**Kick-off: powered upper-limb rehabilitation exoskeleton, right arm, on a wheeled base**

We build to order for rehabilitation clinics and research hospitals, about ten machines a year, each for a named customer. Therapists want to train the shoulder and elbow while the patient sits, stands, steps and bends, which machines fixed to a chair prevent.

**Patient and movement**
- The patient must not carry the machine: at most 30 N of it may be felt at the trunk, at any height.
- It follows the right shoulder from 1.0 m (seated) to 1.45 m (standing) without resetting. The trunk may be up to 0.8 m ahead of the base and lean 10° forward.
- Powered movement: shoulder girdle over a total of 30° up and down and 30° fore and aft, arm raised to 90° forward and sideways, elbow 100°, all at 45°/s.
- With the arm held straight out it supports 50 N at the upper arm and 2 kg at the wrist.
- The therapist adjusts shoulder width, shoulder depth, upper arm and forearm by at least 40 mm each, without tools.

**Safety**
- If power fails the arm must not drop, and the therapist must be able to lower it without power.
- There is an emergency stop within reach.
- A sagging patient must not pull the base over.
- It stands on a 5° slope in any working position (IEC 60601-1).

**Site**
- Indoor clinic, level floors, surfaces wiped daily.
- 230 V mains, 600 W.
- The base, with everything that swings or sticks out at floor or pushing height, stays within 1.0 m long and 1.2 m wide. Patients step close to its front.
- The whole machine weighs at most 220 kg and is rolled by one person.

**Money**
Works cost is at most €60,000 each, with no more than €15,000 of tooling for the whole machine. Customers will ask for changes, so tooling that freezes shapes is unwelcome. Processes and suppliers are open.

The designer's answer:

The memo asks for two machines in one: a powered arm, and something that makes the powered arm weightless. I start with what the patient wears. My estimate is 16 kg: 3.4 for the back frame and first drive, 4.2 for the second drive with its fitting slides, 1.5 for the third, 3.9 for two shoulder links with their drives, and 3.3 from upper arm to wrist. Nobody in rehabilitation can carry that, so it hangs from the base.

**Making 16 kg disappear**

A counterweight on an equal lever would balance it at every height, but it adds some 22 kg that the patient must start and stop at each step. A motorised lift needs another drive and a sensor for the patient's intention. I choose a spring-balanced parallel four-bar, 325 mm long, swinging 60° either way. It lifts through 2 × 325 × sin 60° = 563 mm and keeps the back frame upright.

Two nested compression springs act on the upper link, together 34 N/mm. With the links level they are 99 mm compressed: 3.4 kN at a 21 mm lever gives 71 N m, or 219 N at the far end. Through the travel this runs from 196 to 227 N, so a nut set for the middle leaves about 16 N. At the bottom the force is 4 kN, so the pins that carry it run in needle bearings.

Three free vertical pivots, two 240 mm links and a fourth pivot behind the patient allow stepping and turning. Each pivot has two taper roller bearings 20 mm apart, because the whole overhang goes through it as a tilting moment. Both 240 mm links are milled 6061. A 15° tilt joint lets the trunk lean. Its 550 N gas spring at 46 mm gives 25 N m, against 16 kg about 0.17 m ahead of the pin, 27 N m.

The four-bar covers sitting to standing; a telescopic column with 200 mm of stroke covers different patients. It is cranked by hand on a self-locking Tr20x4 screw, since it moves once per patient. Fully raised, the middles of its acetal guides are still 179 mm apart, and 400 N m of overhang presses them with 2.2 kN, under 1 MPa.

**Three axes through one shoulder**

The first drive (J1) turns about a vertical axis behind the shoulder and the second (J2) about a level one; together they move the shoulder girdle. The ball joint needs three more axes that meet at its centre. A ring round the upper arm would give one of them, but it sits between arm and ribs and the arm must be threaded through it. Instead, three round drives (J3 to J5) point at the centre, joined by bent links that set 77° and 60° between them. Nothing encircles the arm except the soft liners and straps of the open cuffs.

With the arm straight out, J5 sees 19.6 N × 0.507 m at the wrist, 50 N × 0.18 m at the cuff and 3.3 kg at about 0.28 m: 10 + 9 + 9 = 28 N m. J3 and J4 see much the same, because their axes pass through the same point. Their links come on top: at J3, 3.9 kg at up to 0.35 m adds as much as 13 N m. A 45 mm flat motor on a size 17 strain-wave set of 100:1 gives 13 N m continuously and 37 peak. A size 25 set with a 90 mm motor would hold the load all day, but motor, gear and bearing weigh about 0.7 kg more per joint, out where J2 and the springs must carry it. So the motors manage only short holds at full stretch, which stays open below, with a thermistor in each of them.

J2 does get the larger drive. With the arm out sideways, limb and loads ask about 50 N m before the links' own weight, against 47 continuous and 120 peak. J1 works against gravity only when the trunk leans: about 195 N × sin 15° × 0.38 m = 19 N m. An 8 N m gearmotor standing beside the axis, with a 20 to 46 mm crank linkage, gives 17 rated and 25 peak, and keeps the axis short. At the memo's 10° of lean it needs 13; only beyond about 13° does it go over its rating. The elbow needs about 4 N m for the wrist load, plus the forearm, and takes the small drive too.

Each flat-motor drive has one crossed-roller bearing, which takes tilt in a single row. The link cores are 7075, 40 mm wide and 18 deep, cross-drilled 12 mm. Even 70 N m of bending leaves 4.7 kN in each 3 mm flange, 39 MPa against about 160 in fatigue.

**Holding still, and letting go**

Strain-wave gears run backwards, so J2 to J5 and the elbow have spring-applied brakes on the motor shafts. A small one holds 0.32 N m × 100 = 32 N m. That is enough for the elbow but too close to the 28 at J3 to J5, so these take J2's wider brake: 0.62 N m × 100 = 62 N m. At J2 it holds 99, and J1's gearmotor has its own. A button on J1's tower releases all six from a small backup battery while the therapist supports the arm.

**A base that leaves room for feet**

A rectangular base would put its front corners where the patient steps. Mine is T-shaped: a nose about 300 mm wide over front castors 228 mm apart, and rear castors 820 mm apart. The narrow nose must be paid for with mass at the back. The chassis is therefore a windowed 20 mm aluminium frame, and five steel plates, about 109 kg, lie against the rear wall.

The four-bar's height lock is deliberately weak. Its brass dog is 2.3 mm thick: 4.15 mm² × about 230 MPa × 33 mm = 31.5 N m, or 97 N at the end of level links. I estimate that 160 N there lifts a castor.

**Making ten**

The tooling limit rules out injection moulds. Small covers are powder-printed PA12, painted, so a customer's change costs only a new file. The cart's large shells are ABS, thermoformed over simple moulds. Most metal parts are turned, milled or laser-cut from bar and plate. Four joints share one drive size, which also shortens the spares list.

Separate wiring from six motors to the cart would mean dozens of cores through the first joints. Each drive has its own driver board instead, and one 6 mm cable carries 24 V, CAN and brake release from board to board. It leaves the cart in a 32 mm conduit, rolls in a loose loop at J3, J4 and J5, and is gripped before each moving loop. Mains stays inside the cart.

Assembly starts with chassis, ballast and electrics, then the column's fixed half, the shells, its sliding half and the support arm. The balancing strut is closed in a press and held by a tie screw, so it is fitted and removed as a captive unit. Drives are built on the bench (only J2's motor and gear meet on its bracket), then joined from J1 outward, with their covers and the cuffs; the trunk brace comes last. A clipped cap gives access to each board.

**Against the memo**

- Felt weight: about 16 N of the 30 by calculation, before the friction of the four-bar's bushes, which is to be worked out; to be tested.
- Shoulder height: met. With the column 50 mm up, one sweep covers 933 to 1,496 mm.
- Trunk ahead of base: met, 888 mm even with the four-bar at its steepest. Lean: met, 15°.
- Girdle: met, a total of 45° up and down and 35° fore and aft. Elbow: met, 120°. Speed: 45°/s asks 750 rpm of the small motors, 1,200 of J2's and about 4,700 of J1's, rising to 6,300 at the ends of its range; to be tested.
- Arm raised to 90°: I estimate 105° sideways and 108° forward, with 21 mm between links and head; to be tested. Some low positions would press on the trunk, and only the controller bars them, so a second safeguard is missed there. An independent monitor of the joint angles must cut the motors before the arm gets there; its sensors and its way into the safety relay are to be worked out.
- Loads at full stretch: met for short holds at J5, 28 N m against 37, and at J2, 50 + 32 (5.4 kg within 0.6 m) = 82 against 120. Not shown at J3 and J4, as J3 may see 41: their worst pose must be worked out, and a larger drive fitted if it passes 37. Missed by the motors as a continuous hold on J2 to J5. The controller hands longer holds to the brakes, which at J3 to J5 have 62 N m against at most 41; whether a locked arm will do is to be asked of the buyer.
- Adjustment: met without tools, at 50, 55, 50 and 60 mm. The forearm's index pin has a pull knob, because a pin that is pressed in through its hole would need a pen tip.
- Power failure: met at rest by the brakes at all six joints, with 62 N m against at most 41 at J3 to J5 and 99 against 82 at J2; stopping from full speed is to be tested. Such a stop can load the gears of J3 to J5 past their 37 N m peak, so its test must cover them. Lowering without mains: met for the half hour that the backup battery lasts, so the controller reads its low-battery contact and doesn't start on a weak one. A release for later is to be worked out.
- Emergency stop: met for somebody standing at the cart, as it is on the rear deck. From beside a patient 0.8 m ahead it is some 1.5 m away, so it is missed there. A second one, in series, must go on the patient's belt; how its lead leaves the conduit and reaches the belt is to be worked out.
- Sagging patient: missed in part. With the four-bar at 52° the lock gives way at 157 N; a 2.7 mm dog would hold 157 N × (2.7 / 2.3)² = 216 N, about what lifts a castor there. But a patient hanging on the bottom stop at full sideways reach can tip the base. The lock is no fall arrester. With level links its 97 N stands against 50 + 20 + 16 = 86 N of arm loads and spring error, so its hold in use is to be tested. Standing patients need a fall-arrest harness from the ceiling that catches them above the bottom stop, with its straps clear of the shoulder links. Which one does that is to be worked out with each clinic.
- 5° slope: missed. Loaded, with the arm swung back past the base, I estimate 1°. The rear castors must move back and apart; how far is to be worked out, within the 1.0 by 1.2 m allowed.
- Base: met, 882 by about 1,010 mm with castors swung out and handle included.
- Mass: met. I rate it at 200 kg, as the pieces add up to about 195 without the cables. Rolling by one person: to be tested.
- Supply: met, 230 V; 24 V × (15 + 3) A = 432 W, about 500 W of the 600 at the inlet. Wiping: painted covers and removable cuff liners, to be tested; the fabric trunk brace needs a wipeable cover.
- Cost: neither works cost nor tooling is costed yet; both must be before release. Printed covers, simple moulds and the shared drive serve it.

**Next**

1. Work out the rear castors, the monitor, the belt's stop button, the later brake release and the trunk brace's cover: the model below has none of these changes yet.
2. Hold its release for them, for the harness, for the sums still open above, and for the tests of dog and brakes.

design.py (build123d, millimetres) builds the pieces and their assembly, and ends with product, the parts list, where each made piece names the folder of its shop programs. Its other words: bodies: what moves as one, the first standing still; joins: how the copies of a body hold; joints: a tree, each at 0 in the pose drawn; stops: copies that meet at the end of a range; loops: pins that close a linkage; couples: gears, screws, belts and cables; springs: their two ends; cables: drawn only; order: each copy with the way it comes from, and how far; show: about six seconds of the product at work; carries: the load of its use; yearly: how many are made in a year; spec: the ratings, loads, sizes and flows of such a product; drives: what moves each axis; tools: tool points with their payload; tolerances: datums, sizes and fits that matter, by piece. Part 1 of 6:

FILE: design.py
"""A powered right-arm exoskeleton on a spring-balanced support arm and a wheeled cart."""
import functools
from collections import defaultdict, namedtuple
from math import acos, asin, atan2, cos, degrees, hypot, radians, sin, tan

from build123d import *


# ---- screws, fits and covers
PITCH = {2.5: 0.45, 3: 0.5, 4: 0.7, 5: 0.8, 6: 1, 8: 1.25, 10: 1.5, 12: 1.75, 16: 2}
CLEAR = {2.5: 2.9, 3: 3.4, 4: 4.5, 5: 5.5, 6: 6.6, 8: 9, 10: 11, 12: 13.5}
HEAD = {2.5: 4.5, 3: 5.5, 4: 7, 5: 8.5, 6: 10, 8: 13, 10: 16}  # ISO 4762
KEY = {2.5: 2, 3: 2.5, 4: 3, 5: 4, 6: 5, 8: 6, 10: 8}
SINK = 2.24  # ISO 10642 head, in diameters
LEAD = 0.5  # lead-in chamfer
SLIP = 0.04  # comes off a pilot's diameter
GRIP = 0.02  # comes off the reamed hole of a pressed dowel
WALL = 2.5  # sintered covers
SEAM = 0.3  # between covers
STANDOFF_STUD = 6

# ---- cart: the origin lies on the floor, x is forward
CART_PLAN = [(264, 0, 300), (240, 152, 70), (-238, 152, 190), (-238, 455, 75), (-505, 455, 75), (-560, 0, 300)]  # the left half, at CART_LOW
DECK = [(-620, 674), (-292, 652), (-122, 540), (320, 516)]
DECK_CREST, DECK_HOLLOW, DECK_EDGE = 220, 330, 14
CART_LOW, CART_HIGH, CART_DRAFT = 160, 700, 28
SHELL_T, WING_Y = 4, 228
SKIRT_Z = (127, 172)
CHASSIS_Z, PLATE_T, CHASSIS_INSET = 131, 20, 20
CHASSIS_TOP = CHASSIS_Z + PLATE_T
# The chassis is an aluminium frame, which ballast and column foot stiffen: the cart's mass lies where it holds the arm up. The left halves of its windows
CHASSIS_WINDOWS = [[(195, 78, 20), (-148, 78, 20)], [(-192, 122, 20), (-260, 188, 20), (-485, 188, 20), (-510, 0, 300)]]
WING_WINDOW = [(-440, 275, 20), (-308, 235, 20), (-308, 385, 20), (-433, 385, 20)]
BALLAST_FRONT, BALLAST_Y, BALLAST_PLATES = -330, 395, 5  # against the back wall; with the arm at its worst reach it takes 160 N at the harness to lift a castor
BALLAST_TOP = CHASSIS_TOP + BALLAST_PLATES * PLATE_T
BLOCK_SCREW, BLOCK_H = 29, 50
CASTORS = [(190, -114, 8), (190, 114, 5), (-450, -410, 105), (-450, 410, 180)]  # x, y and the way it trails
WHEEL_D, WHEEL_W, WHEEL_GAP, CASTOR_TRAIL = 100, 20, 44, 36
HANDLE_D, HANDLE_WALL, HANDLE_BEND = 30, 1.5, 60
HANDLE_X, HANDLE_Y, HANDLE_KNEE, HANDLE_LEAN, HANDLE_REACH = -416, 207, 772, 68, 178
STOP_BUTTON_AT, HORN_AT, HORN_FOOT, VENT_AT, VENT = (-412, -322), (-385, 28), 66, (-446, 25), (48, 6)
CONTROLS_X, CONTROL_D, CONTROLS = -482, 16, {"Motor breaker": -145, "Reset button": -115, "Mains switch": -85, "Data socket": -55}
SURROUND_ENDS, SURROUND_HALF, SURROUND_R, SURROUND_T = (-55, 108), 90, 50, 2  # its ends, along the deck from either end of the hollow
CONDUIT_D, CONDUIT_BORE = 32, 35
BOXES = {"Power supply": (-378, -62, 124, 225, 41), "Main controller": (-378, 125, 120, 80, 35), "Safety relay": (-375, -300, 100, 45, 70),
         "Brake chopper": (-375, 262, 90, 60, 40), "Backup supply": (-390, 350, 130, 55, 110)}  # x, y, sizes
# ---- column
COLUMN_X, COLUMN_STROKE, COLUMN_TOP, TOP_PLATE_T = -78, 200, 604, 15
OUTER_TUBE, INNER_TUBE, TUBE_WALL, TUBE_R = 150, 120, 5, 10
FOOT_W, FOOT_T = 220, 12
INNER_LOW, COLLAR_H, COLLAR_LIP, COLLAR_PLAY = 170, 40, 3, 0.5  # collar and slider are milled to suit the tubes as delivered
JACK_X, JACK_LEAD, NUT_Z, NUT_FLANGE_T, CRANK_R, CRANK_T, CRANK_RISE = -96, 4, 430, 12, 65, 10, 20
THRUST_BORE, THRUST_D, THRUST_H, THRUST_BALL, THRUST_BALLS = 15, 28, 9, 4.762, 12  # 51102
P1_X = 45

# ---- support arm. Ranges are about each joint's own zero; POSE is where it stands
POSE = {"P1": 12, "P2": -105, "P3": 75, "P4": 52, "P5": 13, "P6": 0}
RANGE = {"P1": (-50, 50), "P2": (-135, 35), "P3": (-90, 90), "P4": (-60, 60), "P5": (-90, 90), "P6": (0, 15)}
SWING_L, SWING_W, SWING_H, SWING_RISE, BOSS_D = 240, 56, 60, 157, 86
SPINDLE_D, SPINDLE_FLANGE, SPINDLE_GAP, SPINDLE_L = 30, 12, 2, 76
TAPER_D, TAPER_T, TAPER_CUP, TAPER_SPACE = 55, 17, 13, 20  # 32006
STOP_R, P3_CLOCK = 35, 45
LOCK_ANGLE = {"P1": 96, "P2": 141, "P3": 114, "P5": 95}  # a lock screw on each pivot puts its dog into a hole of the other link
LOCK_D, LOCK_L, DOG_D, DOG_L, LOCK_TURNS = 12, 34, 8, 5, 3.5  # so many turns free the joint
SHEAR_D = 2.4  # the four-bar's lock has a thin brass dog. It shears at 31.5 N m, 97 N at the harness with the links level, so that a wearer who sags sinks to the knees and doesn't lift the cart
INDEX_RING_D, INDEX_STEP, BAR_LOCK_R, BAR_LOCK_STEP = 46, 36, 33, 20
HEAD_REACH, HEAD_LOW, END_REACH, END_LOW = 76, -26, 81, -6  # from the vertical axis to the four-bar's pivots; each block's underside from the lower pivot
BAR_L, BAR_SPACE, BAR_H, BAR_FLOOR = 325, 100, 44, 5
TAIL_Y, CHEEK_T, BAR_Y = 26, 10, (37.1, 47)
BAR_PIN, STRUT_PIN, CHEEK_PIN = 12, 10, 10
NEEDLES = {STRUT_PIN: (14, 12, 18), BAR_PIN: (16, 10, 22)}  # HK1012 and HK1210, wherever the springs' force turns on a pin: diameter, width, needles
NEEDLE_D, NEEDLE_WALL = 1.5, 0.5
STRUT_FOOT, STRUT_EYE = (2.5, 79), (268, 12)  # on the head's cheeks, from the lower pivot; on the upper link, along it and toward the other
STRUT_SEAT, STRUT_NUT, STRUT_GUIDE, STRUT_ROD = 35, 35, 189, 172
EYE_D, EYE_LUG_Y, EYE_LUG_HALF, EYE_RIB = 28, (14.2, 25.5), 12, (14, 16, -4)  # lugs bear the pin close beside the rod's eye; their rib: back, forward and top
TIE_SEAT, TIE_WEB, TIE_L, TIE_PLAY = 65, 10, 70, 0.3  # the screw that keeps the strut together
Spring = namedtuple("Spring", "wire d coils")
OUTER_SPRING, INNER_SPRING, SPRING_FREE = Spring(7.5, 50, 18), Spring(5, 33, 26), 295  # nested, of opposite hands: 34 N/mm and 4 kN at the lowest height
LOWER_COVER_Y, UPPER_COVER_Y, NOSE_Y, BAR_COVER_LOW, SIDE_RING_D = 51.5, 48, 56, -42, 100
HOOD_X, HOOD_RIM, HOOD_PLAY, HOOD_LEDGE = 36, 13, 0.4, 3  # the hood goes between the nose's cheeks with play, and is glued on a ledge in each
HOOD_Y, HOOD_LOW = NOSE_Y - HOOD_PLAY, END_LOW + SWING_H + 2
SWIVEL_L, SWIVEL_DISC, SWIVEL_T, TILT_Z, TILT_STOP_R, TILT_LOCK_R = 160, 10, 20, 14, 26, 50
BACK_T, BACK_FRONT, BACK_TOP, J1_BASE_END = 10, 160, 76, 115
GAS_FOOT, GAS_EYE, GAS_PIN, GAS_FORK, GAS_NEWTONS = (24, -54), (84, 62), 8, 8, 550  # the gas spring that carries the tilt; x and z from the tilt's pin
BRACE_Y, BRACE_PLATE_T = 72, 5

# ---- drive modules: z runs from the face that the link is screwed to toward the cap
Drive = namedtuple("Drive", "name ratio bore bearing_d bearing_w gear_d gear_l spline_w gear_pcd cup_d boss_d boss_bore boss_pcd boss_screw case_d case_pcd ring_screw "
                            "link_pcd link_screw link_seat encoder_d motor_d motor_l shaft motor_pcd motor_screw motor_pilot plate_t input_d pin "
                            "clock_pin guard_d brake_d brake_pcd brake_nm post_pcd")
SMALL = Drive("Small", 100, 40, 65, 10, 60, 12.5, 5, 54, 43, 27, 11, 19.5, 4, 80, 72, 3, 29, 4, 9, 53, 43, 26, 4, 22, 3, 12, 6, 10, 5, 4, 80, 48, 42, 0.62, 72)  # size 17 short set, 45 mm flat motor
LARGE = Drive("Large", 160, 60, 90, 13, 85, 17, 7, 75, 63, 40, 20, 30, 5, 108, 99, 4, 46, 5, 6, 80, 90, 27, 10, 40, 4, 28, 10, 16, 6, 6, 113, 48, 42, 0.62, 100)  # size 25 short set, 90 mm flat motor
ELBOW_DRIVE = SMALL._replace(name="Elbow", brake_d=39, brake_pcd=33, brake_nm=0.32)  # the small drive with a smaller brake, which spares its gear
STOP_T, STOP_HORN, STOP_PIN_L = 2, 6, 16
RING_Z, SEAT_Z = 7, 11  # the clamp ring's outer face, and the bearing's
RIM_Z = SEAT_Z + 0.1  # the housing ends short of the bearing, so that the clamp ring bears on that
HUB_SHOULDER, GEAR_ROOM, INPUT_COLLAR, INPUT_PLAY = 3, 6.5, 4.8, 0.03
PILOT_D, PILOT_L = 14, 3  # centres the link on the output
PIN_ANGLE, READER_ANGLE, CLOCK_ANGLE = 90, 270, 5
TONGUE_W, TONGUE_R, TONGUE_T, TONGUE_ROOT = 40, 76, 10, 23
TONGUE_HOLES = [(r, y) for r in (52, 68) for y in (-12, 12)]
O_CORD, O_GROOVE = 1.5, (2.1, 1.15)
BOARD_D, BOARD_BORE, BOARD_T, BOARD_PCD, BOARD_POST = 96, 48, 2, 72, 12
BOARD_FLATS = {"bus 1": (42, 120), "bus 2": (42, 240), "motor": (45, 330)}  # distance and angle: the leads come up past them
PLUGS = {"power": (32.5, -24), "logic": (35.5, 22), "signal": (28, 18)}  # on the cap's side of the board, at each bus flat: out toward it, and along it
MOTOR_PLUG, BRAKE_PLUG, RELEASE_PLUG = (32.5, 24.5), (27, -19), (-43, 8)
BRAKE_L, BRAKE_FLANGE, BRAKE_SHAFT, CARRIER_T, J2_POST = 14, 3, 6, 2, 30
LUG_T = 2
DRUM_D, CAP_H, CAP_DISC = 110, 8, 87
CAP_SKIRT, CAP_BARB, BARB_RETURN, PRY_NOTCH = 12, 0.7, 40, (10, 2)
ELBOW_FLANGE_D, ELBOW_FLANGE_T, ELBOW_RING_T, ELBOW_SCREW_R = 102, 6, 8, 45.5
ELBOW_WAYS = {"sensor": (49, READER_ANGLE, 7), "bus": (47.5, 210, 12)}  # radius, angle, size: one is open to the rim, the other passes the plugs

# They lie so that the shoulder's links stay clear of the wearer's head and neck at every mix of angles, and the stops, 2 degrees further out, likewise.
# The controller also bars the mixes that would press a link or the limb against the trunk: it keeps J2 + J3 + J4 above -100, and the cuffs outside the belt
ANGLE = {"J1": 0, "J2": 152, "J3": 155.5, "J4": -141, "J5": 93, "Elbow": 103}
REACH = {"J1": (0, 35), "J2": (-30, 15), "J3": (-51, 50), "J4": (-75, 20), "J5": (-35, 75), "Elbow": (-103, 17)}
BRAKED = ("J2", "J3", "J4", "J5", "Elbow")  # J1's gearmotor has a brake of its own
# ---- scapula drives and slides
J1_AT, J1_YAW, J1_BASE, J1_FACE = (-29, 33), 14, 23, 67
LEVER_L, CRANK_L, COUPLER_L, LEVER_T, COUPLER_T, LINKAGE_PIN, LINKAGE_W = 46, 20, 90, 4, 3, 6, 11
TOWER_AT, TOWER_W, TOWER_SPAN, TOWER_H, TOWER_LOBE = (CRANK_L - LEVER_L, -COUPLER_L), 40, 22, 113, 36
GEARMOTOR_D, GEARMOTOR_L, GEARMOTOR_FACE, GEARMOTOR_SHAFT, GEARMOTOR_PILOT, GEARMOTOR_PCD = 32, 120, 15, 9, 18, 26  # sized for the trunk tilted, when the arm asks 13 N m of J1 with its payload, and 19 with the cuff loaded too
CRANK_HUB_D, CRANK_HUB = 17, (18, 34)
KEY_B, KEY_H, KEY_L, KEY_CHAMFER, KEY_SUNK = 3, 3, 16, 0.2, 1.8  # DIN 6885 B
DECK_Z, SENSOR_SEAT = J1_BASE + BOARD_POST, 3.1
J2_RISE, J2_FORWARD, J2_OFFSET, J2_DRUM_D, J2_FACE, J2_BOARD = 66, 85, 10, 120, 132, 111
FOOT_HALF = 22
SLIDE_CLOCK, BLOCK_T, BLOCK_HALF = 30, 15, (40, 36)
GUIDE_PLAY, GUIDE_KEEPER, SLIDE_SCREW, SLIDE_STUD, SLIDE_NUT, SLIDE_PIN = 0.1, 4, 6, 100, 5.2, 8  # each slide is a closed, greased guide, set by a screw that locks itself
WIDTH_BAR, WIDTH_BAR_T, WIDTH_TRAVEL, WIDTH_EAR, WIDTH_SCREW_Y = 50, 12, (-3, 47), (56, 68), 41
RAIL_X, RAIL_W, RAIL_T, RAIL_LUG, DEPTH_TRAVEL, DEPTH_SCREW_AT = 100, 40, 20, (158, 168), (-16, 39), (10, 28)  # the shoulder's centre is set 90 to 144 ahead of the back panel
RAIL_FOOT, RAIL_FOOT_HOLES = (20, 56, 40), (20, 13)  # thick, wide and high; two dowels carry J2's torque, and four screws the bending
POST_X, POST_HALF, POST_LIP, POST_TIP = (46, 106), 17, 10, 16
SHOULDER_AT, J3_TILT, J3_FROM_CENTRE = (162, -63, -207), 35, 245

# ---- shoulder links. Each lies in the xz plane of the drive that turns it, with the shoulder's centre as origin
J4_LEAN, J4_FROM_CENTRE, J5_LEAN, J5_FROM_CENTRE = 77, 312, 60, 79
J3_DRUM, J4_DRUM, J5_DRUM = (8, 100), (12, 110), (33, 97)  # rim and cap
Link = namedtuple("Link", "top turn far radius length depth shift lid_inside tabs hooks")  # its outer face: level at top, then turned so that it passes the centre at far
INNER = Link(258, J4_LEAN, 368, 145, 466, 44, 0, True, (80, 170, 235, 366), (108, 142, 202, 270, 325, 392))
OUTER = Link(323, 86, 112.5, 50, 312, 42, -6, False, (135, 205), (110, 160, 232))
LINK_W, LINK_R, LINK_BACK_R, LINK_SEAM, LID_W, LID_LIP, LID_BARB = 84, 14, 21, 205, 52, 9, 0.7
HOOK_W, HOOK_T, OUTER_SEAM = 16, 1.3, 250
CORE_W, CORE_DEPTH, CORE_HOLE, CORE_PITCH, TAB_T = 40, (13, 31), 12, 15.5, 3
BOSS_DISC_D, OUTER_BOSS_D, OUTER_BOSS_LOW, LINK_FLOOR = 92, 108, 284, 112.5
RIM_GAP = 66  # the inner boss's rim ends bluntly at either side of the link's hollow

# ---- upper arm and forearm: x runs down the limb, z out from its middle along the J5 and elbow axes
ARM_L, ARM_TRAVEL, ELBOW_FROM_CENTRE, ELBOW_FACE = 297, (-47, 3), 84, 97
SHOULDER_COVER_R, SHOULDER_COVER_END, SHOULDER_COVER_Z, ARM_HALF, ARM_WAY_Z = 52, 90, (64, 111), 46, 73
SCALE_Y, SCALE_W, SCALE_Z, SCALE_X, TICK_PITCH = 27, 17, (93, 101), (50, 200), 5
ARM_SCREW_X, WHEEL_X, WHEEL_SLEEVE, THUMBWHEEL_D = (62, 195), (192, 218), 172, 36
ARM_STOP_X, CARRIAGE_X, CARRIAGE_HALF, CARRIAGE_TOP, KEEPER_T = 190, 144, 42, 109, 3
SLEEVE_X, SLEEVE_LOW, SLEEVE_EDGE, SLEEVE_CROWN = 141, 85, 112, 114
FOREARM = [(156, 27, 2), (100, 29, 150), (57, 43, 150), (-50, 57, 49.5)]  # the bar's half widths
FOREARM_Z, FOREARM_TRAVEL, INDEX_X, INDEX_PITCH, INDEX_HOLES, INDEX_D = (70, 84), (-50, 10), 118.5, 10, 7, 5
DOVETAIL_W, DOVETAIL_H, FOREARM_SLIDE_X, FOREARM_STOP_AT = 50, 10, (104, 208), (122, 11)
PLUNGER_D, PLUNGER_FLANGE, PLUNGER_TOP, PLUNGER_LIFT = 8, 2.5, 14, 4  # the index plunger's spigot in the bar, its flange and barrel, and how far its knob is pulled
Cuff = namedtuple("Cuff", "start end centre r swell seat boss screws buckle")  # the shell is a crescent: twice the swell thicker at its root than at its tips
ARM_CUFF = Cuff(150, 205, 14, 58, 3, SCALE_Z[0] - KEEPER_T, (153, 184, 19), [(165, -11.5), (165, 11.5)], -115)
WRIST_CUFF = Cuff(160, 234, 24, 40, 2, FOREARM_Z[0], (165, 205, 14), [(175, 0), (195, 0)], 80)
CUFF_T, LINER_T, STRAP_W, STRAP_T = 3, 6, 38, 1.5

# ---- trunk brace, in the back frame's coordinates
PANEL_T, PANEL_Z, TRUNK_DEPTH, BELT_Z, BELT_HALF, BELT_T = 5, (-104, 160), 230, (-86, -6), 152, 4
BRACE_STRAP_Y, BRACE_STRAP_LEAN, BRACE_STRAP_W, BRACE_STRAP_T, SHOULDER_Z, ARMPIT_Z, CHEST_Z, CHEST_DEPTH = 95, 9, 44, 4, 306, 95, 248, 182
STRAP_SLEEVE_Z, CHEST_SLIDER_Y, BELT_FLAP_Y = (140, 225), 62, (-10, 45)
BUS_D, BUS_R, PLUG_WAY, BUS_BITE = 6, 47, 14, 0.4  # the bus, where it rises beside a board, the hole that its plugs pass, and how far a grommet squeezes it
CABLE_TIE_W, CABLE_TIE_T, CABLE_TIE_Z = 2.5, 1, 57  # in the shoulder's drums, between the rolling loops and the plugs
FITTING_D, FITTING_L, FITTING_SPIGOT = 42, 24, 15  # the conduit's ends
SENSOR_LEAD_D, SENSOR_LEADS = 1.2, ((-1.3, "red rubber"), (0, "grey rubber"), (1.3, "black rubber"))  # supply, signal and return, side by side; an encoder's data pairs are drawn as one lead

UP, DOWN = (Align.CENTER, Align.CENTER, Align.MIN), (Align.CENTER, Align.CENTER, Align.MAX)
FLIP = Rot(180, 0, 0)
FACING = {"+x": Rot(0, 90, 0), "-x": Rot(0, -90, 0), "+y": Rot(-90, 0, 0), "-y": Rot(90, 0, 0), "+z": Rot(0, 0, 0), "-z": FLIP}


# ---------------------------------------------------------------- sketches and hole patterns

def polar(r, angle):
    return r * cos(radians(angle)), r * sin(radians(angle))


def outline(*corners, plane=Plane.XY):
    """A closed sketch through corners (x, y) or (x, y, radius)."""
    radii = [corner[2] if len(corner) > 2 else 0 for corner in corners]
    with BuildSketch(plane) as sketch:
        with BuildLine():
            if any(radii):
                FilletPolyline(*[corner[:2] for corner in corners], radius=radii, close=True)
            else:
                Polyline(*[corner[:2] for corner in corners], close=True)
        make_face()
    face = sketch.sketch.face()
    return face if face.normal_at().dot(plane.z_dir) > 0 else -face


def mirrored(*half):
    """Corners above the x axis, and their images below it."""
    return [*half, *[(x, -y, *rest) for x, y, *rest in half[::-1] if y]]


def profile(*corners):
    """The half section of a round piece through corners (diameter, z) or (diameter, z, chamfer)."""
    points, out = [Vector(corner[0] / 2, corner[1]) for corner in corners], []
    for k, corner in enumerate(corners):
        here, neighbours = points[k], (points[k - 1], points[(k + 1) % len(points)])
        out += [here + (other - here).normalized() * corner[2] for other in neighbours] if len(corner) > 2 else [here]
    return outline(*[(point.X, point.Y) for point in out], plane=Plane.XZ)


def keyhole(d, reach, width, z, root=12, tip=6):
    """A disc with a tongue along x."""
    with BuildSketch(Plane.XY.offset(z)) as sketch:
        Circle(d / 2)
        if reach:
            Rectangle(reach, width, align=(Align.MIN, Align.CENTER))
            corners = sketch.vertices().filter_by(lambda v: abs(abs(v.Y) - width / 2) < 0.01).group_by(Axis.X)
            fillet(corners[0], root)
            if tip:
                fillet(sketch.vertices().group_by(Axis.X)[-1], tip)
    return sketch.sketch


def spots(facing, *points):
    """Places on a face that looks that way; a screw put there goes into the face."""
    return [Pos(*point) * FACING[facing] for point in points]


def bolt_circle(d, count, z, start=0, facing="+z"):
    return spots(facing, *[(*polar(d / 2, start + 360 * k / count), z) for k in range(count)])


def moved(frame, places, out=0):
    """Places taken into another frame, and lifted off their face by out."""
    return [frame * place * Pos(0, 0, out) for place in places]


def holes(places, d, depth, out=0):
    with Locations(*moved(Pos(), places, out)):
        Cylinder(d / 2, depth, align=DOWN, mode=Mode.SUBTRACT)


def bosses(places, d, height, out=0):
    with Locations(*moved(Pos(), places, out)):
        Cylinder(d / 2, height, align=DOWN)


def tapped(places, d, engaged, out=0):
    """Blind threads, with room for the tap beyond the screw's tip."""
    holes(places, d, engaged + 3.5 * PITCH[d], out)


def countersunk(places, d, depth):
    holes(places, CLEAR[d], depth)
    with Locations(*places):
        Cone(0.5, SINK * d / 2, SINK * d / 2 - 0.5, align=DOWN, mode=Mode.SUBTRACT)


def counterbored(places, d, depth, above):
    """Clearance holes under heads that seat at the places, sunk by above."""
    holes(places, CLEAR[d], depth)
    holes(places, HEAD[d] + 1, above, above)


def block(x, y, z, mode=Mode.ADD):
    """A box between two values on each axis."""
    with Locations((sum(x) / 2, sum(y) / 2, sum(z) / 2)):
        Box(abs(x[1] - x[0]), abs(y[1] - y[0]), abs(z[1] - z[0]), mode=mode)


def disc(d, low, high, at=(0, 0), mode=Mode.ADD):
    with Locations((*at, low)):
        Cylinder(d / 2, high - low, align=UP, mode=mode)


def both(half):
    return -half, half


def thread(d, start, end, male=False, pitch=None):
    return {"male": male, "d": d, "pitch": pitch or PITCH[d], "from": [round(v, 3) for v in start], "to": [round(v, 3) for v in end]}


def threads_at(places, d, depth, out=0):
    return [thread(d, (place * Pos(0, 0, out)).position, (place * Pos(0, 0, out - depth)).position) for place in places]


# ---------------------------------------------------------------- standard parts

def hexagon(across, z):
    return outline(*[polar(across / 2 / cos(radians(30)), 60 * k) for k in range(6)], plane=Plane.XY.offset(z))


def make_cap_screw(d, length):
    with BuildPart() as screw:
        revolve(profile((0, -length), (d, -length, 0.1 * d), (d, 0), (HEAD[d], 0), (HEAD[d], d, 0.08 * d), (0, d)), Axis.Z)
        extrude(hexagon(KEY[d], d), -0.55 * d, mode=Mode.SUBTRACT)
    return screw.part


def make_sunk_screw(d, length):
    with BuildPart() as screw:
        revolve(profile((0, -length), (d, -length, 0.1 * d), (d, -(SINK - 1) * d / 2), (SINK * d, 0), (0, 0)), Axis.Z)
        extrude(hexagon(0.8 * KEY[d], 0), -0.4 * d, mode=Mode.SUBTRACT)
    return screw.part


def make_button_screw(d, length):
    with BuildPart() as screw:
        revolve(profile((0, -length), (d, -length, 0.1 * d), (d, 0), (1.9 * d, 0), (1.9 * d, 0.08 * d), (1.6 * d, 0.33 * d), (0.85 * d, 0.55 * d), (0, 0.55 * d)), Axis.Z)
        extrude(hexagon(0.6 * d, 0.55 * d), -0.35 * d, mode=Mode.SUBTRACT)
    return screw.part


def make_set_screw(d, length):
    with BuildPart() as screw:
        revolve(profile((0, -length), (d, -length, 0.12 * d), (d, 0), (0, 0)), Axis.Z)
        extrude(hexagon(d / 2, 0), -d / 2, mode=Mode.SUBTRACT)
    return screw.part


def make_dowel(d, length):
    with BuildPart() as pin:
        revolve(profile((0, 0), (d, 0, 0.1 * d), (d, length, 0.1 * d), (0, length)), Axis.Z)
    return pin.part


def make_standoff(length):
    with BuildPart() as post:
        extrude(hexagon(5.5, 0), length)
        disc(3, -STANDOFF_STUD, 0)
        holes([Pos(0, 0, length)], 3, min(length - 0.5, 8))
    return post.part


def make_insert(d, length):
    return make_washer(d, d + 1, -length)


def make_o_ring(bore, cord):
    with BuildPart() as ring:
        Torus((bore + cord) / 2, cord / 2)
    return ring.part


def make_washer(bore, d, thickness):
    with BuildPart() as washer:
        revolve(profile((bore, 0), (d, 0), (d, thickness), (bore, thickness)), Axis.Z)
    return washer.part


def make_conduit_fitting():
    with BuildPart() as fitting:  # the shoulder lies on z = 0; its ring of claws, which locks in a corrugation, isn't drawn
        revolve(profile((CONDUIT_D + 0.4, FITTING_L), (FITTING_D - 3, FITTING_L, 1), (FITTING_D - 3, FITTING_L - 6), (FITTING_D, FITTING_L - 6, 1), (FITTING_D, 0, LEAD), (CONDUIT_BORE - 0.1, 0),
                        (CONDUIT_BORE - 0.1, -FITTING_SPIGOT, LEAD), (CONDUIT_D - 5, -FITTING_SPIGOT), (CONDUIT_D - 5, 2), (CONDUIT_D + 0.4, 2)), Axis.Z)
    return fitting.part


def make_split_grommet(bore, d, length):
    with BuildPart() as grommet:  # the slit lets it go round a finished lead; the hole closes it on the sheath, and its lip lies behind the wall
        revolve(profile((bore - BUS_BITE, 2), (d + 3, 2, LEAD), (d + 3, 0), (d + 0.08, 0), (d + 0.08, -length), (d + 1.5, -length), (d - 2, -length - 3), (bore - BUS_BITE, -length - 3)), Axis.Z)
        block((0, d), both(0.1), (-length - 3, 2), Mode.SUBTRACT)
    return grommet.part


def make_split_sleeve(bore, d, length):
    with BuildPart() as sleeve:
        revolve(profile((bore - BUS_BITE, 0), (d + 0.08, 0), (d + 0.08, -length, LEAD), (bore - BUS_BITE, -length)), Axis.Z)
        block((0, d), both(0.1), (-length, 0), Mode.SUBTRACT)
    return sleeve.part


def tie_loop(out):
    """Round the bus, which is the origin, and the bridge on the drum's wall."""
    r, back = BUS_D / 2 + out, DRUM_D / 2 - WALL - BUS_R - CABLE_TIE_T - 0.2 + out
    return outline(*mirrored((back, r, out), (-r, r, r - 0.1)))


def make_cable_tie():
    with BuildPart() as tie:  # closed, with its tail cut off
        extrude(tie_loop(CABLE_TIE_T), CABLE_TIE_W / 2, both=True)
        block((-3, 2), (-BUS_D / 2 - 3.6, -BUS_D / 2), both(2.35))
        extrude(tie_loop(0), CABLE_TIE_W, both=True, mode=Mode.SUBTRACT)
    return tie.part


def make_shaft_key():
    with BuildPart() as key:
        Box(KEY_L, KEY_B, KEY_H, align=(Align.CENTER, Align.CENTER, Align.MIN))
        chamfer(key.edges(), KEY_CHAMFER)
    return key.part


def make_nut(d, across, height):
    with BuildPart() as nut:
        extrude(hexagon(across, 0), height)
        disc(d, 0, height, mode=Mode.SUBTRACT)
    return nut.part


def make_needle_cup(bore):
    d, length, _ = NEEDLES[bore]
    with BuildPart() as cup:
        Cylinder(d / 2, length)
        fillet(cup.edges().filter_by(GeomType.CIRCLE), 0.8 * NEEDLE_WALL)
        Cylinder(d / 2 - NEEDLE_WALL, length - 2 * NEEDLE_WALL, mode=Mode.SUBTRACT)
        Cylinder(bore / 2 + 0.2 * NEEDLE_D, length, mode=Mode.SUBTRACT)
    return cup.part


def make_needles(bore):
    _, length, count = NEEDLES[bore]
    middle, room = (bore + NEEDLE_D) / 2, length - 2 * NEEDLE_WALL
    with BuildPart() as needles:  # in their cage
        Cylinder(middle + 0.25 * NEEDLE_D, room - 0.2)
        Cylinder(middle - 0.2 * NEEDLE_D, room, mode=Mode.SUBTRACT)
        with PolarLocations(middle, count):
            Cylinder(NEEDLE_D / 2 - 0.01, room - 0.4 * NEEDLE_D - 0.6)
    return needles.part


def make_star_knob():
    """DIN 6336, 32 across, with its stud below z = 0."""
    with BuildPart() as knob:
        revolve(profile((0, -SLIDE_STUD), (SLIDE_SCREW, -SLIDE_STUD, 0.6), (SLIDE_SCREW, 0), (14, 0), (14, 8), (32, 11), (32, 20, 2.5), (0, 20)), Axis.Z)
        holes(bolt_circle(38, 7, 20), 11, 12)
    return knob.part


# ---------------------------------------------------------------- cart

def cart_plan(inset, z):
    with BuildSketch(Plane.XY.offset(z)) as plan:
        add(outline(*mirrored(*CART_PLAN)))
        if inset:
            offset(amount=-inset)
    return plan.sketch


@functools.cache
def cart_body(wall=0):
    with BuildPart() as body:
        loft([cart_plan(wall, CART_LOW), cart_plan(wall + CART_DRAFT, CART_HIGH)], ruled=True)
        with BuildSketch(Plane.XZ):
            add(deck_side())
            if wall:
                offset(amount=-wall)
        extrude(amount=500, both=True, mode=Mode.INTERSECT)
        deck = body.faces().filter_by(lambda face: face.normal_at().Z > 0.5)
        fillet([edge for edge in deck.edges() if sum(edge in face.edges() for face in deck) == 1], DECK_EDGE - wall)
    return body.part


@functools.cache
def skirt_body(wall=0):
    with BuildPart() as body:
        loft([cart_plan(wall + 6 - wall / 5, SKIRT_Z[0] + wall), cart_plan(wall - 4, SKIRT_Z[1] + 10)], ruled=True)
        fillet(body.edges().group_by(Axis.Z)[0], 14 - wall)
    return body.part


def on_deck(x, y):
    """A place on the flat back of the deck."""
    (x0, z0), (x1, z1) = DECK[:2]
    return Pos(x, y, z0 + (z1 - z0) * (x - x0) / (x1 - x0)) * Rot(0, degrees(atan2(z0 - z1, x1 - x0)), 0)


def on_wall(corner, along, side=1):
    """A place on the shell's outside at the chassis' top, so far along the wall that starts at that corner of the plan; x points inward."""
    a, b = (Vector(*CART_PLAN[k][:2]) for k in (corner, corner + 1))
    way = (b - a).normalized()
    at = a + way * along
    return Pos(at.X, side * at.Y, CHASSIS_TOP) * Rot(0, 0, side * degrees(atan2(way.X, -way.Y))) * Pos((CHASSIS_TOP - CART_LOW) * CART_SLOPE, 0, 0)


CART_SLOPE = CART_DRAFT / (CART_HIGH - CART_LOW)
SHELL_BLOCKS = [on_wall(corner, along, side) for corner, along in ((1, 130), (4, 300)) for side in (-1, 1)]
WING_BLOCKS = {side: [on_wall(3, 133, side), on_wall(4, 150, side)] for side in (-1, 1)}
BLOCK_SCREWS = [place * Pos(SHELL_T + BLOCK_SCREW, 0, SKIRT_Z[0] - CHASSIS_TOP) * FLIP for place in (*SHELL_BLOCKS, *WING_BLOCKS[-1], *WING_BLOCKS[1])]
INLET = on_wall(4, 380) * Rot(0, degrees(atan2(CART_SLOPE, 1)), 0) * Pos(0, 0, 150) * FACING["-x"]
CASTOR_STEMS = spots("-z", *[(x, y, CHASSIS_Z) for x, y, _ in CASTORS])
BALLAST_SCREWS = spots("+z", *[(x, y, BALLAST_TOP) for x, half in ((-460, 255), (BALLAST_FRONT - 30, HANDLE_Y)) for y in both(half)])
HANDLE_SCREWS = spots("-z", *[(HANDLE_X, y, CHASSIS_Z) for y in both(HANDLE_Y)])
FOOT_SCREWS = spots("+z", *[(COLUMN_X + x, y, CHASSIS_TOP + FOOT_T) for x in both(FOOT_W / 2 - 18) for y in both(FOOT_W / 2 - 18)])
EARTH_STUD = spots("+z", (-452, 0, BALLAST_TOP))
HORN_SCREWS = bolt_circle(54, 3, -SHELL_T, 60, "-z")
CONTROL_AT = {name: on_deck(CONTROLS_X, y) for name, y in CONTROLS.items()}


def box_screws(name):
    x, y, _, width, _ = BOXES[name]
    return spots("+z", *[(x, y + way * (width / 2 + 6), BALLAST_TOP + 2) for way in both(1)])


def make_chassis():
    with BuildPart() as plate:
        extrude(cart_plan(CHASSIS_INSET, CHASSIS_Z), PLATE_T)
        for corners in (*[mirrored(*half) for half in CHASSIS_WINDOWS], *[[(x, side * y, r) for x, y, r in WING_WINDOW] for side in both(1)]):
            extrude(outline(*corners, plane=Plane.XY.offset(CHASSIS_Z)), PLATE_T, mode=Mode.SUBTRACT)
        holes(CASTOR_STEMS, 12, PLATE_T)
        holes(BALLAST_SCREWS + FOOT_SCREWS, 10, BALLAST_TOP - CHASSIS_Z)
        holes(HANDLE_SCREWS, CLEAR[10], PLATE_T)
        holes(BLOCK_SCREWS, CLEAR[6], 2 * PLATE_T)
    return plate.part


def make_ballast():
    with BuildPart() as plate:
        extrude(cart_plan(CHASSIS_INSET, 0), PLATE_T)
        extrude(outline(*mirrored((BALLAST_FRONT, BALLAST_Y, 25), (-600, BALLAST_Y))), PLATE_T, mode=Mode.INTERSECT)
        for place in (*SHELL_BLOCKS[2:], WING_BLOCKS[-1][1], WING_BLOCKS[1][1]):  # the back wall's blocks come down past it
            extrude(place * round_ended(0, 50, 24, 6), -CHASSIS_TOP, mode=Mode.SUBTRACT)
        top = Pos(0, 0, PLATE_T - BALLAST_TOP)
        holes(moved(top, BALLAST_SCREWS), CLEAR[10], PLATE_T)
        holes(spots("+z", *[(HANDLE_X, y, PLATE_T) for y in both(HANDLE_Y)]), HANDLE_D + 0.6, PLATE_T)
        tapped(moved(top, [screw for name in BOXES for screw in box_screws(name)], -2) + moved(top, EARTH_STUD), 4, 9)
    return plate.part


def make_skirt():
    with BuildPart() as skirt:
        add(skirt_body())
        add(skirt_body(SHELL_T), mode=Mode.SUBTRACT)
        split(bisect_by=Plane.XY.offset(SKIRT_Z[1]), keep=Keep.BOTTOM)
        holes(CASTOR_STEMS, 25, 10, SHELL_T)
        holes(HANDLE_SCREWS, 20, 10, SHELL_T)
        holes(BLOCK_SCREWS, CLEAR[6], 10)
    return skirt.part


def shell_between(y0, y1):
    add(cart_body())
    add(cart_body(SHELL_T), mode=Mode.SUBTRACT)
    block(both(1000), (y0, y1), (SKIRT_Z[1] + SEAM, CART_HIGH), Mode.INTERSECT)


def column_opening():
    half = OUTER_TUBE / 2 + 3
    return outline(*mirrored(*[(COLUMN_X + x, half, 14) for x in (half, -half)]))


def vent():
    with BuildSketch() as slot:
        with Locations(VENT_AT):
            SlotOverall(*VENT, rotation=90)
    return slot.sketch.face()


def deck_side():
    return outline(*[(x, z, r) for (x, z), r in zip(DECK, (0, DECK_CREST, DECK_HOLLOW, 0))], (DECK[-1][0], 0), (DECK[0][0], 0))


DECK_STEEP, DECK_SHALLOW = [degrees(atan2(z0 - z1, x1 - x0)) for (x0, z0), (x1, z1) in zip(DECK[1:], DECK[2:])]
HOLLOW = Pos(DECK[2][0], 0, DECK[2][1]) * Rot(0, DECK_SHALLOW, 0) * Pos(DECK_HOLLOW * tan(radians(DECK_STEEP - DECK_SHALLOW) / 2), 0, DECK_HOLLOW) * Rot(0, -DECK_SHALLOW, 0)
WINDOW_HALF, WINDOW_R = OUTER_TUBE / 2 + 1.5, TUBE_R + 1
WINDOW_SLOPE = degrees(asin((HOLLOW.position.X - COLUMN_X + WINDOW_HALF) / DECK_HOLLOW))


def in_hollow(slope):
    """The place in the deck's hollow where it falls at this angle."""
    return HOLLOW * Rot(0, slope, 0) * Pos(0, 0, -DECK_HOLLOW)


WINDOW_FRONT = (COLUMN_X + WINDOW_HALF - in_hollow(DECK_SHALLOW).position.X) / cos(radians(DECK_SHALLOW))


def round_ended(start, end, half, radius):
    return outline((start, -half), (end, -half, radius), (end, half, radius), (start, half))


def make_column_surround():
    back, front = in_hollow(DECK_STEEP), in_hollow(DECK_SHALLOW)
    with BuildPart() as trim:  # a sheet bent hot to the deck; it hides the opening's edge
        with BuildSketch(Plane(back) * Rot(0, 90, 0)):
            Rectangle(SURROUND_T, 2 * SURROUND_HALF, align=(Align.MAX, Align.CENTER))
        revolve(axis=Axis(HOLLOW.position, (0, -1, 0)), revolution_arc=DECK_STEEP - DECK_SHALLOW)
        for frame, end in zip((back, front), SURROUND_ENDS):
            extrude(frame * round_ended(0, end, SURROUND_HALF, SURROUND_R), SURROUND_T)
        extrude(in_hollow(WINDOW_SLOPE) * round_ended(OUTER_TUBE / 2, 0, WINDOW_HALF, WINDOW_R), 30, both=True, mode=Mode.SUBTRACT)
        extrude(front * round_ended(WINDOW_FRONT - 0.7 * OUTER_TUBE, WINDOW_FRONT, WINDOW_HALF, WINDOW_R), 30, both=True, mode=Mode.SUBTRACT)
    return trim.part


def make_centre_shell():
    with BuildPart() as shell:
        shell_between(-WING_Y, WING_Y)
        extrude(column_opening(), CART_HIGH, mode=Mode.SUBTRACT)
        holes(spots("+z", *[(HANDLE_X, y, CART_HIGH) for y in both(HANDLE_Y)]), HANDLE_D + 2, 100)
        holes([on_deck(*HORN_AT)], 25, 10, 2)
        holes(moved(on_deck(*HORN_AT), HORN_SCREWS), CLEAR[4], 10, 2)
        holes([INLET], 24.2, 10, 2)
        holes(CONTROL_AT.values(), CONTROL_D + 0.2, 10, 2)
        extrude(Pos(0, 0, CART_HIGH) * vent(), -100, mode=Mode.SUBTRACT)
    return shell.part


def make_wing(side):
    with BuildPart() as wing:
        shell_between(side * (WING_Y + 1.5), side * 1000)
        if side < 0:
            holes([on_deck(*STOP_BUTTON_AT)], 22.3, 10, 2)  # IEC 60947-5-1, 22 mm
    return wing.part


def make_shell_block():
    step = SKIRT_Z[1] + 1 - CHASSIS_TOP
    with BuildPart() as lug:  # bonded inside a shell
        extrude(outline((6, 0), (40, 0), (40, 20), (12, BLOCK_H), (BLOCK_H * CART_SLOPE, BLOCK_H), (step * CART_SLOPE, step), (6, step - 5), plane=Plane.XZ), 18, both=True)
        holes(spots("-z", (BLOCK_SCREW, 0, 0)), 7, 16)
    return lug.part


def make_castor_stem():
    with BuildPart() as stem:
        revolve(profile((0, -34), (16, -34), (16, -8), (24, -8), (24, 0), (12, 0), (12, 18, 1), (0, 18)), Axis.Z)
    return stem.part


def make_castor_body():
    axle = (CASTOR_TRAIL, WHEEL_D / 2 - CHASSIS_Z)
    with BuildPart() as body:
        with BuildSketch(Plane.XZ):
            with Locations(axle):
                Circle(WHEEL_D / 2 - 5)
        extrude(amount=WHEEL_GAP / 2 - 1, both=True)
        fillet(body.edges().filter_by(GeomType.CIRCLE), 4)
        revolve(profile((0, axle[1]), (WHEEL_GAP - 3, axle[1]), (WHEEL_GAP - 3, -8.3, 3), (0, -8.3)), Axis.Z)
        holes([Pos(0, 0, -8)], 16.1, 26.2)
        holes(spots("+y", (axle[0], WHEEL_GAP / 2, axle[1])), 10.1, WHEEL_GAP)
        with Locations(Pos(axle[0], 0, axle[1]) * Rot(0, -25, 0)):  # brake pedal
            block((WHEEL_D / 2 - 10, WHEEL_D / 2 + 14), both(WHEEL_GAP / 2 - 6), (0, 6))
    return body.part


def make_castor_tyre():
    with BuildPart() as tyre:
        revolve(outline((WHEEL_D / 2 - 11, 0), (WHEEL_D / 2, 0, 5), (WHEEL_D / 2, WHEEL_W, 7), (WHEEL_D / 2 - 11, WHEEL_W), plane=Plane.XZ), Axis.Z)
    return tyre.part


def make_castor_wheels():
    face = WHEEL_GAP / 2 + WHEEL_W
    with BuildPart() as wheel:
        revolve(profile(*mirrored((10, WHEEL_GAP / 2), (WHEEL_D - 22, WHEEL_GAP / 2), (WHEEL_D - 22, face), (WHEEL_D - 44, face + 2.5), (0, face + 3))), Axis.Z)
    return wheel.part


def handle_corners():
    back, up = polar(HANDLE_REACH, 90 + HANDLE_LEAN)
    side = [(HANDLE_X, CHASSIS_TOP), (HANDLE_X, HANDLE_KNEE), (HANDLE_X + back, HANDLE_KNEE + up)]
    return [(x, -HANDLE_Y, z) for x, z in side] + [(x, HANDLE_Y, z) for x, z in side[::-1]]


def make_handle():
    with BuildPart() as handle:
        with BuildLine() as path:
            FilletPolyline(*handle_corners(), radius=HANDLE_BEND)
        with BuildSketch(Plane(handle_corners()[0])):
            Circle(HANDLE_D / 2)
            Circle(HANDLE_D / 2 - HANDLE_WALL, mode=Mode.SUBTRACT)
        sweep(path=path.line)
    return handle.part


def make_handle_plug():
    with BuildPart() as plug:
        revolve(profile((10, 0), (HANDLE_D - 2 * HANDLE_WALL - 0.2, 0, 3), (HANDLE_D - 2 * HANDLE_WALL - 0.2, 24, 1), (10, 24)), Axis.Z)
    return plug.part


HORN_KNEE = 165
HORN_MOUTH = Pos(0, 0, HORN_KNEE) * Rot(0, 39, 0) * Pos(0, 0, 124)


def make_horn():
    with BuildPart() as horn:  # leads the conduit out of the cart
        with BuildLine() as path:
            FilletPolyline((0, 0, 0), (0, 0, HORN_KNEE), HORN_MOUTH.position, radius=60)
        with BuildSketch():
            RectangleRounded(44, 44, 12)
            Circle(CONDUIT_BORE / 2, mode=Mode.SUBTRACT)
        sweep(path=path.line)
        extrude(square(HORN_FOOT, 6, 0), 11)
        disc(CONDUIT_BORE, 0, 11, mode=Mode.SUBTRACT)
        holes(HORN_SCREWS, 5, 9, -SHELL_T)
    return horn.part


def make_control_body(bore=11.2, depth=7):
    with BuildPart() as body:  # for a 16 mm panel hole
        revolve(profile((0, -38), (14, -38), (14, -14), (CONTROL_D, -14), (CONTROL_D, 0), (19, 0), (19, 2, LEAD), (bore, 2), (bore, 2 - depth), (0, 2 - depth)), Axis.Z)
    return body.part


def make_control_head():
    with BuildPart() as head:
        revolve(profile((0, -2), (11, -2), (11, 3, LEAD), (0, 3)), Axis.Z)
    return head.part


def make_stop_button_body():
    with BuildPart() as body:
        revolve(profile((0, -48), (20, -48), (20, -16), (22, -16), (22, 0), (30, 0), (30, 14, 1.5), (14.2, 14), (14.2, 2), (0, 2)), Axis.Z)
    return body.part


def make_stop_button_head():
    with BuildPart() as head:
        revolve(outline((0, 6), (7, 6), (7, 18), (15, 18), (20, 30), (20, 40, 6), (0, 42), plane=Plane.XZ), Axis.Z)
    return head.part


def make_legend_plate():
    with BuildPart() as plate:
        with BuildSketch():
            RectangleRounded(78, 92, 4)
            Circle(11.2, mode=Mode.SUBTRACT)
        extrude(amount=1.5)
    return plate.part


def make_inlet():
    with BuildPart() as inlet:
        revolve(profile((0, -34), (22, -34), (22, -14), (24, -14), (24, 0), (32, 0), (32, 4, 1), (19, 4), (19, -12), (0, -12)), Axis.Z)
    return inlet.part


def make_box_unit(name):
    _, _, length, width, height = BOXES[name]
    with BuildPart() as unit:
        with BuildSketch():
            RectangleRounded(length - 14, width, 3)
        extrude(amount=height)
        block((0, length / 2), both(width / 2 - 5), (0, 18))  # terminals
        block(both(12), both(width / 2 + 12), (0, 2))
        holes(spots("+z", *[(0, y, 2) for y in both(width / 2 + 6)]), CLEAR[4], 2)
        with Locations((0, 0, height)):
            with GridLocations(9, 0, int(length / 14), 1):
                Box(4, 0.7 * width, 4, mode=Mode.SUBTRACT)
    return unit.part


# ---------------------------------------------------------------- column

TUBE_TOP, CRANK_Z = COLUMN_TOP - TOP_PLATE_T, COLUMN_TOP + 1.5 + CRANK_RISE  # a sleeve lifts the crank, to leave room for the fingers
CRANK_TOP, JACK_COLLAR = CRANK_Z + CRANK_T, TUBE_TOP - THRUST_H - 8
COLLAR_SCREWS = [place for way in ("+y", "-y") for place in spots(way, *[(x, int(way[0] + "1") * OUTER_TUBE / 2, TUBE_TOP - 16) for x in (-5, 40)])]
SLIDER_SCREWS = [place for way in ("+y", "-y") for place in spots(way, *[(x, int(way[0] + "1") * (OUTER_TUBE / 2 - TUBE_WALL - 6), INNER_LOW + COLLAR_H / 2) for x in both(30)])]
NUT_SCREWS = bolt_circle(48, 4, NUT_Z + 10, 45)


def square(width, radius, z):
    with BuildSketch(Plane.XY.offset(z)) as sketch:
        RectangleRounded(width, width, radius)
    return sketch.sketch


def tube(width, low, high):
    extrude(square(width, TUBE_R, low), high - low)
    extrude(square(width - 2 * TUBE_WALL, TUBE_R - TUBE_WALL, low), high - low, mode=Mode.SUBTRACT)


def make_column_foot():
    with BuildPart() as foot:
        extrude(square(FOOT_W, 15, CHASSIS_TOP), FOOT_T)
        holes(moved(Pos(-COLUMN_X, 0, 0), FOOT_SCREWS), CLEAR[10], FOOT_T)
        disc(24, CHASSIS_TOP, CHASSIS_TOP + FOOT_T, (JACK_X - COLUMN_X, 0), Mode.SUBTRACT)
    return foot.part


def make_outer_tube():
    with BuildPart() as column:
        tube(OUTER_TUBE, CHASSIS_TOP + FOOT_T, TUBE_TOP - COLLAR_LIP)
        holes(COLLAR_SCREWS, CLEAR[4], TUBE_WALL)
    return column.part

def make_inner_tube():
    with BuildPart() as column:
        tube(INNER_TUBE, INNER_LOW, TUBE_TOP)
        holes(SLIDER_SCREWS, 5, 10)
    return column.part


def make_column_collar():
    low = TUBE_TOP - COLLAR_H
    with BuildPart() as collar:
        extrude(square(OUTER_TUBE - 2 * TUBE_WALL - COLLAR_PLAY, 7, low), COLLAR_H)
        extrude(square(OUTER_TUBE - 6, TUBE_R - 2, TUBE_TOP - COLLAR_LIP), COLLAR_LIP)
        extrude(square(INNER_TUBE + COLLAR_PLAY, TUBE_R - 1, low), COLLAR_H, mode=Mode.SUBTRACT)
        extrude(square(INNER_TUBE + 13, TUBE_R + 2, TUBE_TOP), -7, mode=Mode.SUBTRACT)  # room for the top plate's weld
        holes(COLLAR_SCREWS, 4, 16)
    return collar.part


def make_column_slider():
    with BuildPart() as slider:
        extrude(square(OUTER_TUBE - 2 * TUBE_WALL - COLLAR_PLAY, 7, INNER_LOW), COLLAR_H)
        extrude(square(INNER_TUBE + 0.2, TUBE_R - 1, INNER_LOW), COLLAR_H, mode=Mode.SUBTRACT)
        counterbored(SLIDER_SCREWS, 5, 6, 6)
    return slider.part


def make_top_plate():
    with BuildPart() as plate:
        extrude(outline(*mirrored((P1_X - COLUMN_X + 58, 62, 50), (40, 88, 150), (-88, 88, 24)), plane=Plane.XY.offset(TUBE_TOP)), TOP_PLATE_T)
        disc(17, TUBE_TOP, COLUMN_TOP, (JACK_X - COLUMN_X, 0), Mode.SUBTRACT)
        seat = Pos(P1_X - COLUMN_X, 0, COLUMN_TOP)
        holes([seat], SPINDLE_D + 0.3, TOP_PLATE_T)
        holes(moved(seat, SPINDLE_SCREWS), 8, 25)
    return plate.part


def make_standpipe():
    return make_washer(40, 50, NUT_Z - NUT_FLANGE_T - CHASSIS_TOP - FOOT_T)


def make_nut_flange():
    with BuildPart() as flange:
        disc(70, NUT_Z - NUT_FLANGE_T, NUT_Z)
        disc(32.5, NUT_Z - NUT_FLANGE_T, NUT_Z, mode=Mode.SUBTRACT)
        holes(NUT_SCREWS, 5, 10 + NUT_FLANGE_T)
    return flange.part


def make_jack_nut():
    with BuildPart() as nut:
        revolve(profile((20, NUT_Z - 30), (32, NUT_Z - 30, 1), (32, NUT_Z), (62, NUT_Z), (62, NUT_Z + 10), (20, NUT_Z + 10)), Axis.Z)
        holes(NUT_SCREWS, CLEAR[5], 10)
    return nut.part


def make_jack_screw():
    end, seat, journal = NUT_Z - 30 - COLUMN_STROKE, TUBE_TOP - THRUST_H, THRUST_BORE - 0.02
    with BuildPart() as screw:  # Tr20x4, with a stop collar below and a shoulder under the thrust bearing
        revolve(profile((0, end - 8), (30, end - 8, 1), (30, end), (20, end), (20, JACK_COLLAR), (26, JACK_COLLAR), (26, seat), (journal, seat), (journal, CRANK_TOP, LEAD), (0, CRANK_TOP)), Axis.Z)
        block((5.5, 10), both(10), (CRANK_Z, CRANK_TOP), Mode.SUBTRACT)
        holes([Pos(0, 0, CRANK_TOP)], 6, 16)
    return screw.part


def make_thrust_washer(bore, d):
    with BuildPart() as washer:  # its back lies on z = 0
        disc(d, 0, (THRUST_H - 0.55 * THRUST_BALL) / 2)
        disc(bore, 0, THRUST_H, mode=Mode.SUBTRACT)
        fillet(washer.edges().filter_by(GeomType.CIRCLE).group_by(Axis.Z)[0], 0.3)
        with Locations((0, 0, THRUST_H / 2 + 0.02 * (THRUST_BALL - 1))):
            Torus((THRUST_BORE + THRUST_D) / 4, 0.52 * THRUST_BALL, mode=Mode.SUBTRACT)
    return washer.part


def make_thrust_balls():
    pitch = (THRUST_BORE + THRUST_D) / 4
    with BuildPart() as balls:  # in their cage
        Cylinder(pitch + 0.58 * THRUST_BALL, 0.35 * THRUST_BALL)
        Cylinder(pitch - 0.58 * THRUST_BALL, THRUST_H, mode=Mode.SUBTRACT)
        with PolarLocations(pitch, THRUST_BALLS):
            Sphere(THRUST_BALL / 2)
    return balls.part


def make_crank():
    with BuildPart() as crank:
        with BuildSketch(Plane.XY.offset(CRANK_Z)):
            with Locations((CRANK_R / 2, 0)):
                SlotCenterToCenter(CRANK_R, 30)
            Circle(7.6, mode=Mode.SUBTRACT)
            with Locations((8.75, 0)):
                Rectangle(6, 16)
        extrude(amount=CRANK_T)
        disc(6, CRANK_Z, CRANK_TOP, (CRANK_R, 0), Mode.SUBTRACT)
    return crank.part


def make_grip(d, length, screw, stud):
    with BuildPart() as grip:
        revolve(profile((0, -stud), (screw, -stud, 0.1 * screw), (screw, 0), (0.8 * d, 0), (0.8 * d, 0.12 * length), (d, 0.14 * length), (d, length, 0.08 * d), (0, length)), Axis.Z)
    return grip.part


def make_flanged_bush(bore, length):
    with BuildPart() as bush:  # the flange lies on z = 0
        revolve(profile((bore + 0.04, 1), (bore + 8, 1), (bore + 8, 0), (bore + 2, 0), (bore + 2, 1 - length, 0.3), (bore + 0.04, 1 - length)), Axis.Z)
    return bush.part


# ---------------------------------------------------------------- support arm

SPINDLE_SCREWS = bolt_circle(60, 4, 3.5, 45)
SPINDLE_PIN = Pos(-STOP_R, 0, 3)
PIVOT_Z = SPINDLE_FLANGE + SPINDLE_GAP
INDEX_Z = TAPER_T + TAPER_SPACE / 2
END_ON_FAR = Pos(END_REACH, 0, END_LOW + SWING_H) * Rot(0, 180, 0)
RISER_H = SWING_RISE - SWING_H - PIVOT_Z
RISER_SCREWS = bolt_circle(60, 4, 0, 0, "-z")
CHEEK_SCREWS, CHEEK_PINS = [(-27, 25), (-12, 10)], [(-26, 3), (-12, 25)]  # two dowels through the block set both cheeks in line and carry the moment
COVER_SCREWS = [(x, y) for x in (75, 215) for y in both(26)]
CLIP_X = 150
BAR_STOPS = spots("+z", *[(BAR_L / 2, y, BAR_H / 2) for y in both(sum(BAR_Y) / 2)])  # their pins meet the upper link at both ends of the swing
WEB_SCREWS = spots("-z", *[(x, 0, 0) for x in both(27)])
NOSE_SCREWS = moved(Pos(END_REACH, 0, 0), spots("-z", *[(*polar(38, angle), END_LOW - 3) for angle in (-80, 0, 80)]))
BACK_Y = SWIVEL_T / 2 + 1.1  # the flange of a bush lies between arm and cheek
BASE_SCREWS = [(x, y) for x in (58, J1_BASE_END - 14) for y in both(BACK_Y + BACK_T / 2)]
BRACE_PLATE_SCREWS = spots("+x", *[(BACK_FRONT + BRACE_PLATE_T, y, z) for y in both(BACK_Y + BACK_T / 2) for z in (-45, 30)])
BRACE_SCREWS = spots("-x", *[(BACK_FRONT, BRACE_Y + y, z) for y in both(36) for z in (-85, 50)])


def make_spindle():
    relief = PIVOT_Z + 2 * TAPER_T + TAPER_SPACE + 0.5
    with BuildPart() as spindle:
        revolve(profile((0, -4), (SPINDLE_D - SLIP, -4, LEAD), (SPINDLE_D - SLIP, 0), (BOSS_D, 0, LEAD), (BOSS_D, SPINDLE_FLANGE, LEAD), (38, SPINDLE_FLANGE), (38, PIVOT_Z), (SPINDLE_D, PIVOT_Z),
                        (SPINDLE_D, relief - 3), (27.6, relief - 3), (27.6, relief), (SPINDLE_D, relief), (SPINDLE_D, SPINDLE_L, 1), (0, SPINDLE_L)), Axis.Z)
        counterbored(SPINDLE_SCREWS, 8, 3.5, SPINDLE_FLANGE - 3.5)
        holes([SPINDLE_PIN], 6 - GRIP, SPINDLE_FLANGE, SPINDLE_FLANGE - 3)
        holes([Pos(0, 0, PIVOT_Z) * lock_place(0, SPINDLE_D / 2)], DOG_D - GRIP, SPINDLE_D)
        holes([Pos(STOP_R, 0, SPINDLE_FLANGE)], 8, SPINDLE_FLANGE)
        tapped([Pos(0, 0, SPINDLE_L)], 5, 8)
    return spindle.part


def make_index_ring():
    with BuildPart() as ring:  # between a pivot's bearings; a dowel through two of its holes keys it to the spindle
        revolve(profile((SPINDLE_D + 0.05, TAPER_T, LEAD), (INDEX_RING_D - 4, TAPER_T), (INDEX_RING_D, TAPER_T + 2), (INDEX_RING_D, TAPER_T + TAPER_SPACE - 2.5), (INDEX_RING_D - 4, TAPER_T + TAPER_SPACE - 0.5),
                        (SPINDLE_D + 0.05, TAPER_T + TAPER_SPACE - 0.5, LEAD)), Axis.Z)
        holes([lock_place(angle, INDEX_RING_D / 2) for angle in range(0, 360, INDEX_STEP)], DOG_D + 0.1, 10)
    return ring.part


def make_lock_screw(dog=DOG_D):
    with BuildPart() as screw:  # knurled head; the shoulder behind the dog seats at z = 0
        revolve(profile((0, -DOG_L), (dog - 0.1, -DOG_L, LEAD), (dog - 0.1, 0), (LOCK_D, 0, LEAD), (LOCK_D, LOCK_L - 4), (9.4, LOCK_L - 4), (9.4, LOCK_L), (30, LOCK_L, 1), (30, LOCK_L + 12, 1), (0, LOCK_L + 12)), Axis.Z)
    return screw.part


def make_taper_cup():
    with BuildPart() as cup:
        revolve(profile((44.2, 0), (TAPER_D, 0, 1), (TAPER_D, TAPER_CUP), (51.6, TAPER_CUP)), Axis.Z)
    return cup.part


def make_taper_cone():
    with BuildPart() as cone:  # with its rollers and cage, drawn as one cone
        revolve(profile((SPINDLE_D, 0), (38, 0), (38, 1), (44.65, 1), (51.5, TAPER_CUP), (51.5, TAPER_T - 2), (42, TAPER_T - 2), (42, TAPER_T), (SPINDLE_D, TAPER_T, 1)), Axis.Z)
    return cone.part


def make_lock_nut():
    with BuildPart() as nut:  # KM6
        revolve(profile((SPINDLE_D, 0), (38, 0), (45, 2), (45, 7), (SPINDLE_D, 7)), Axis.Z)
        with PolarLocations(22.5, 4):
            Box(4, 5, 20, mode=Mode.SUBTRACT)
    return nut.part


def make_pivot_cap():
    with BuildPart() as cap:
        revolve(profile((0, SPINDLE_L), (50, SPINDLE_L), (50, SPINDLE_L - 1.5), (64, SPINDLE_L - 1.5), (64, SPINDLE_L + 5, 3), (0, SPINDLE_L + 5)), Axis.Z)
        countersunk([Pos(0, 0, SPINDLE_L + 5)], 5, 6)
    return cap.part
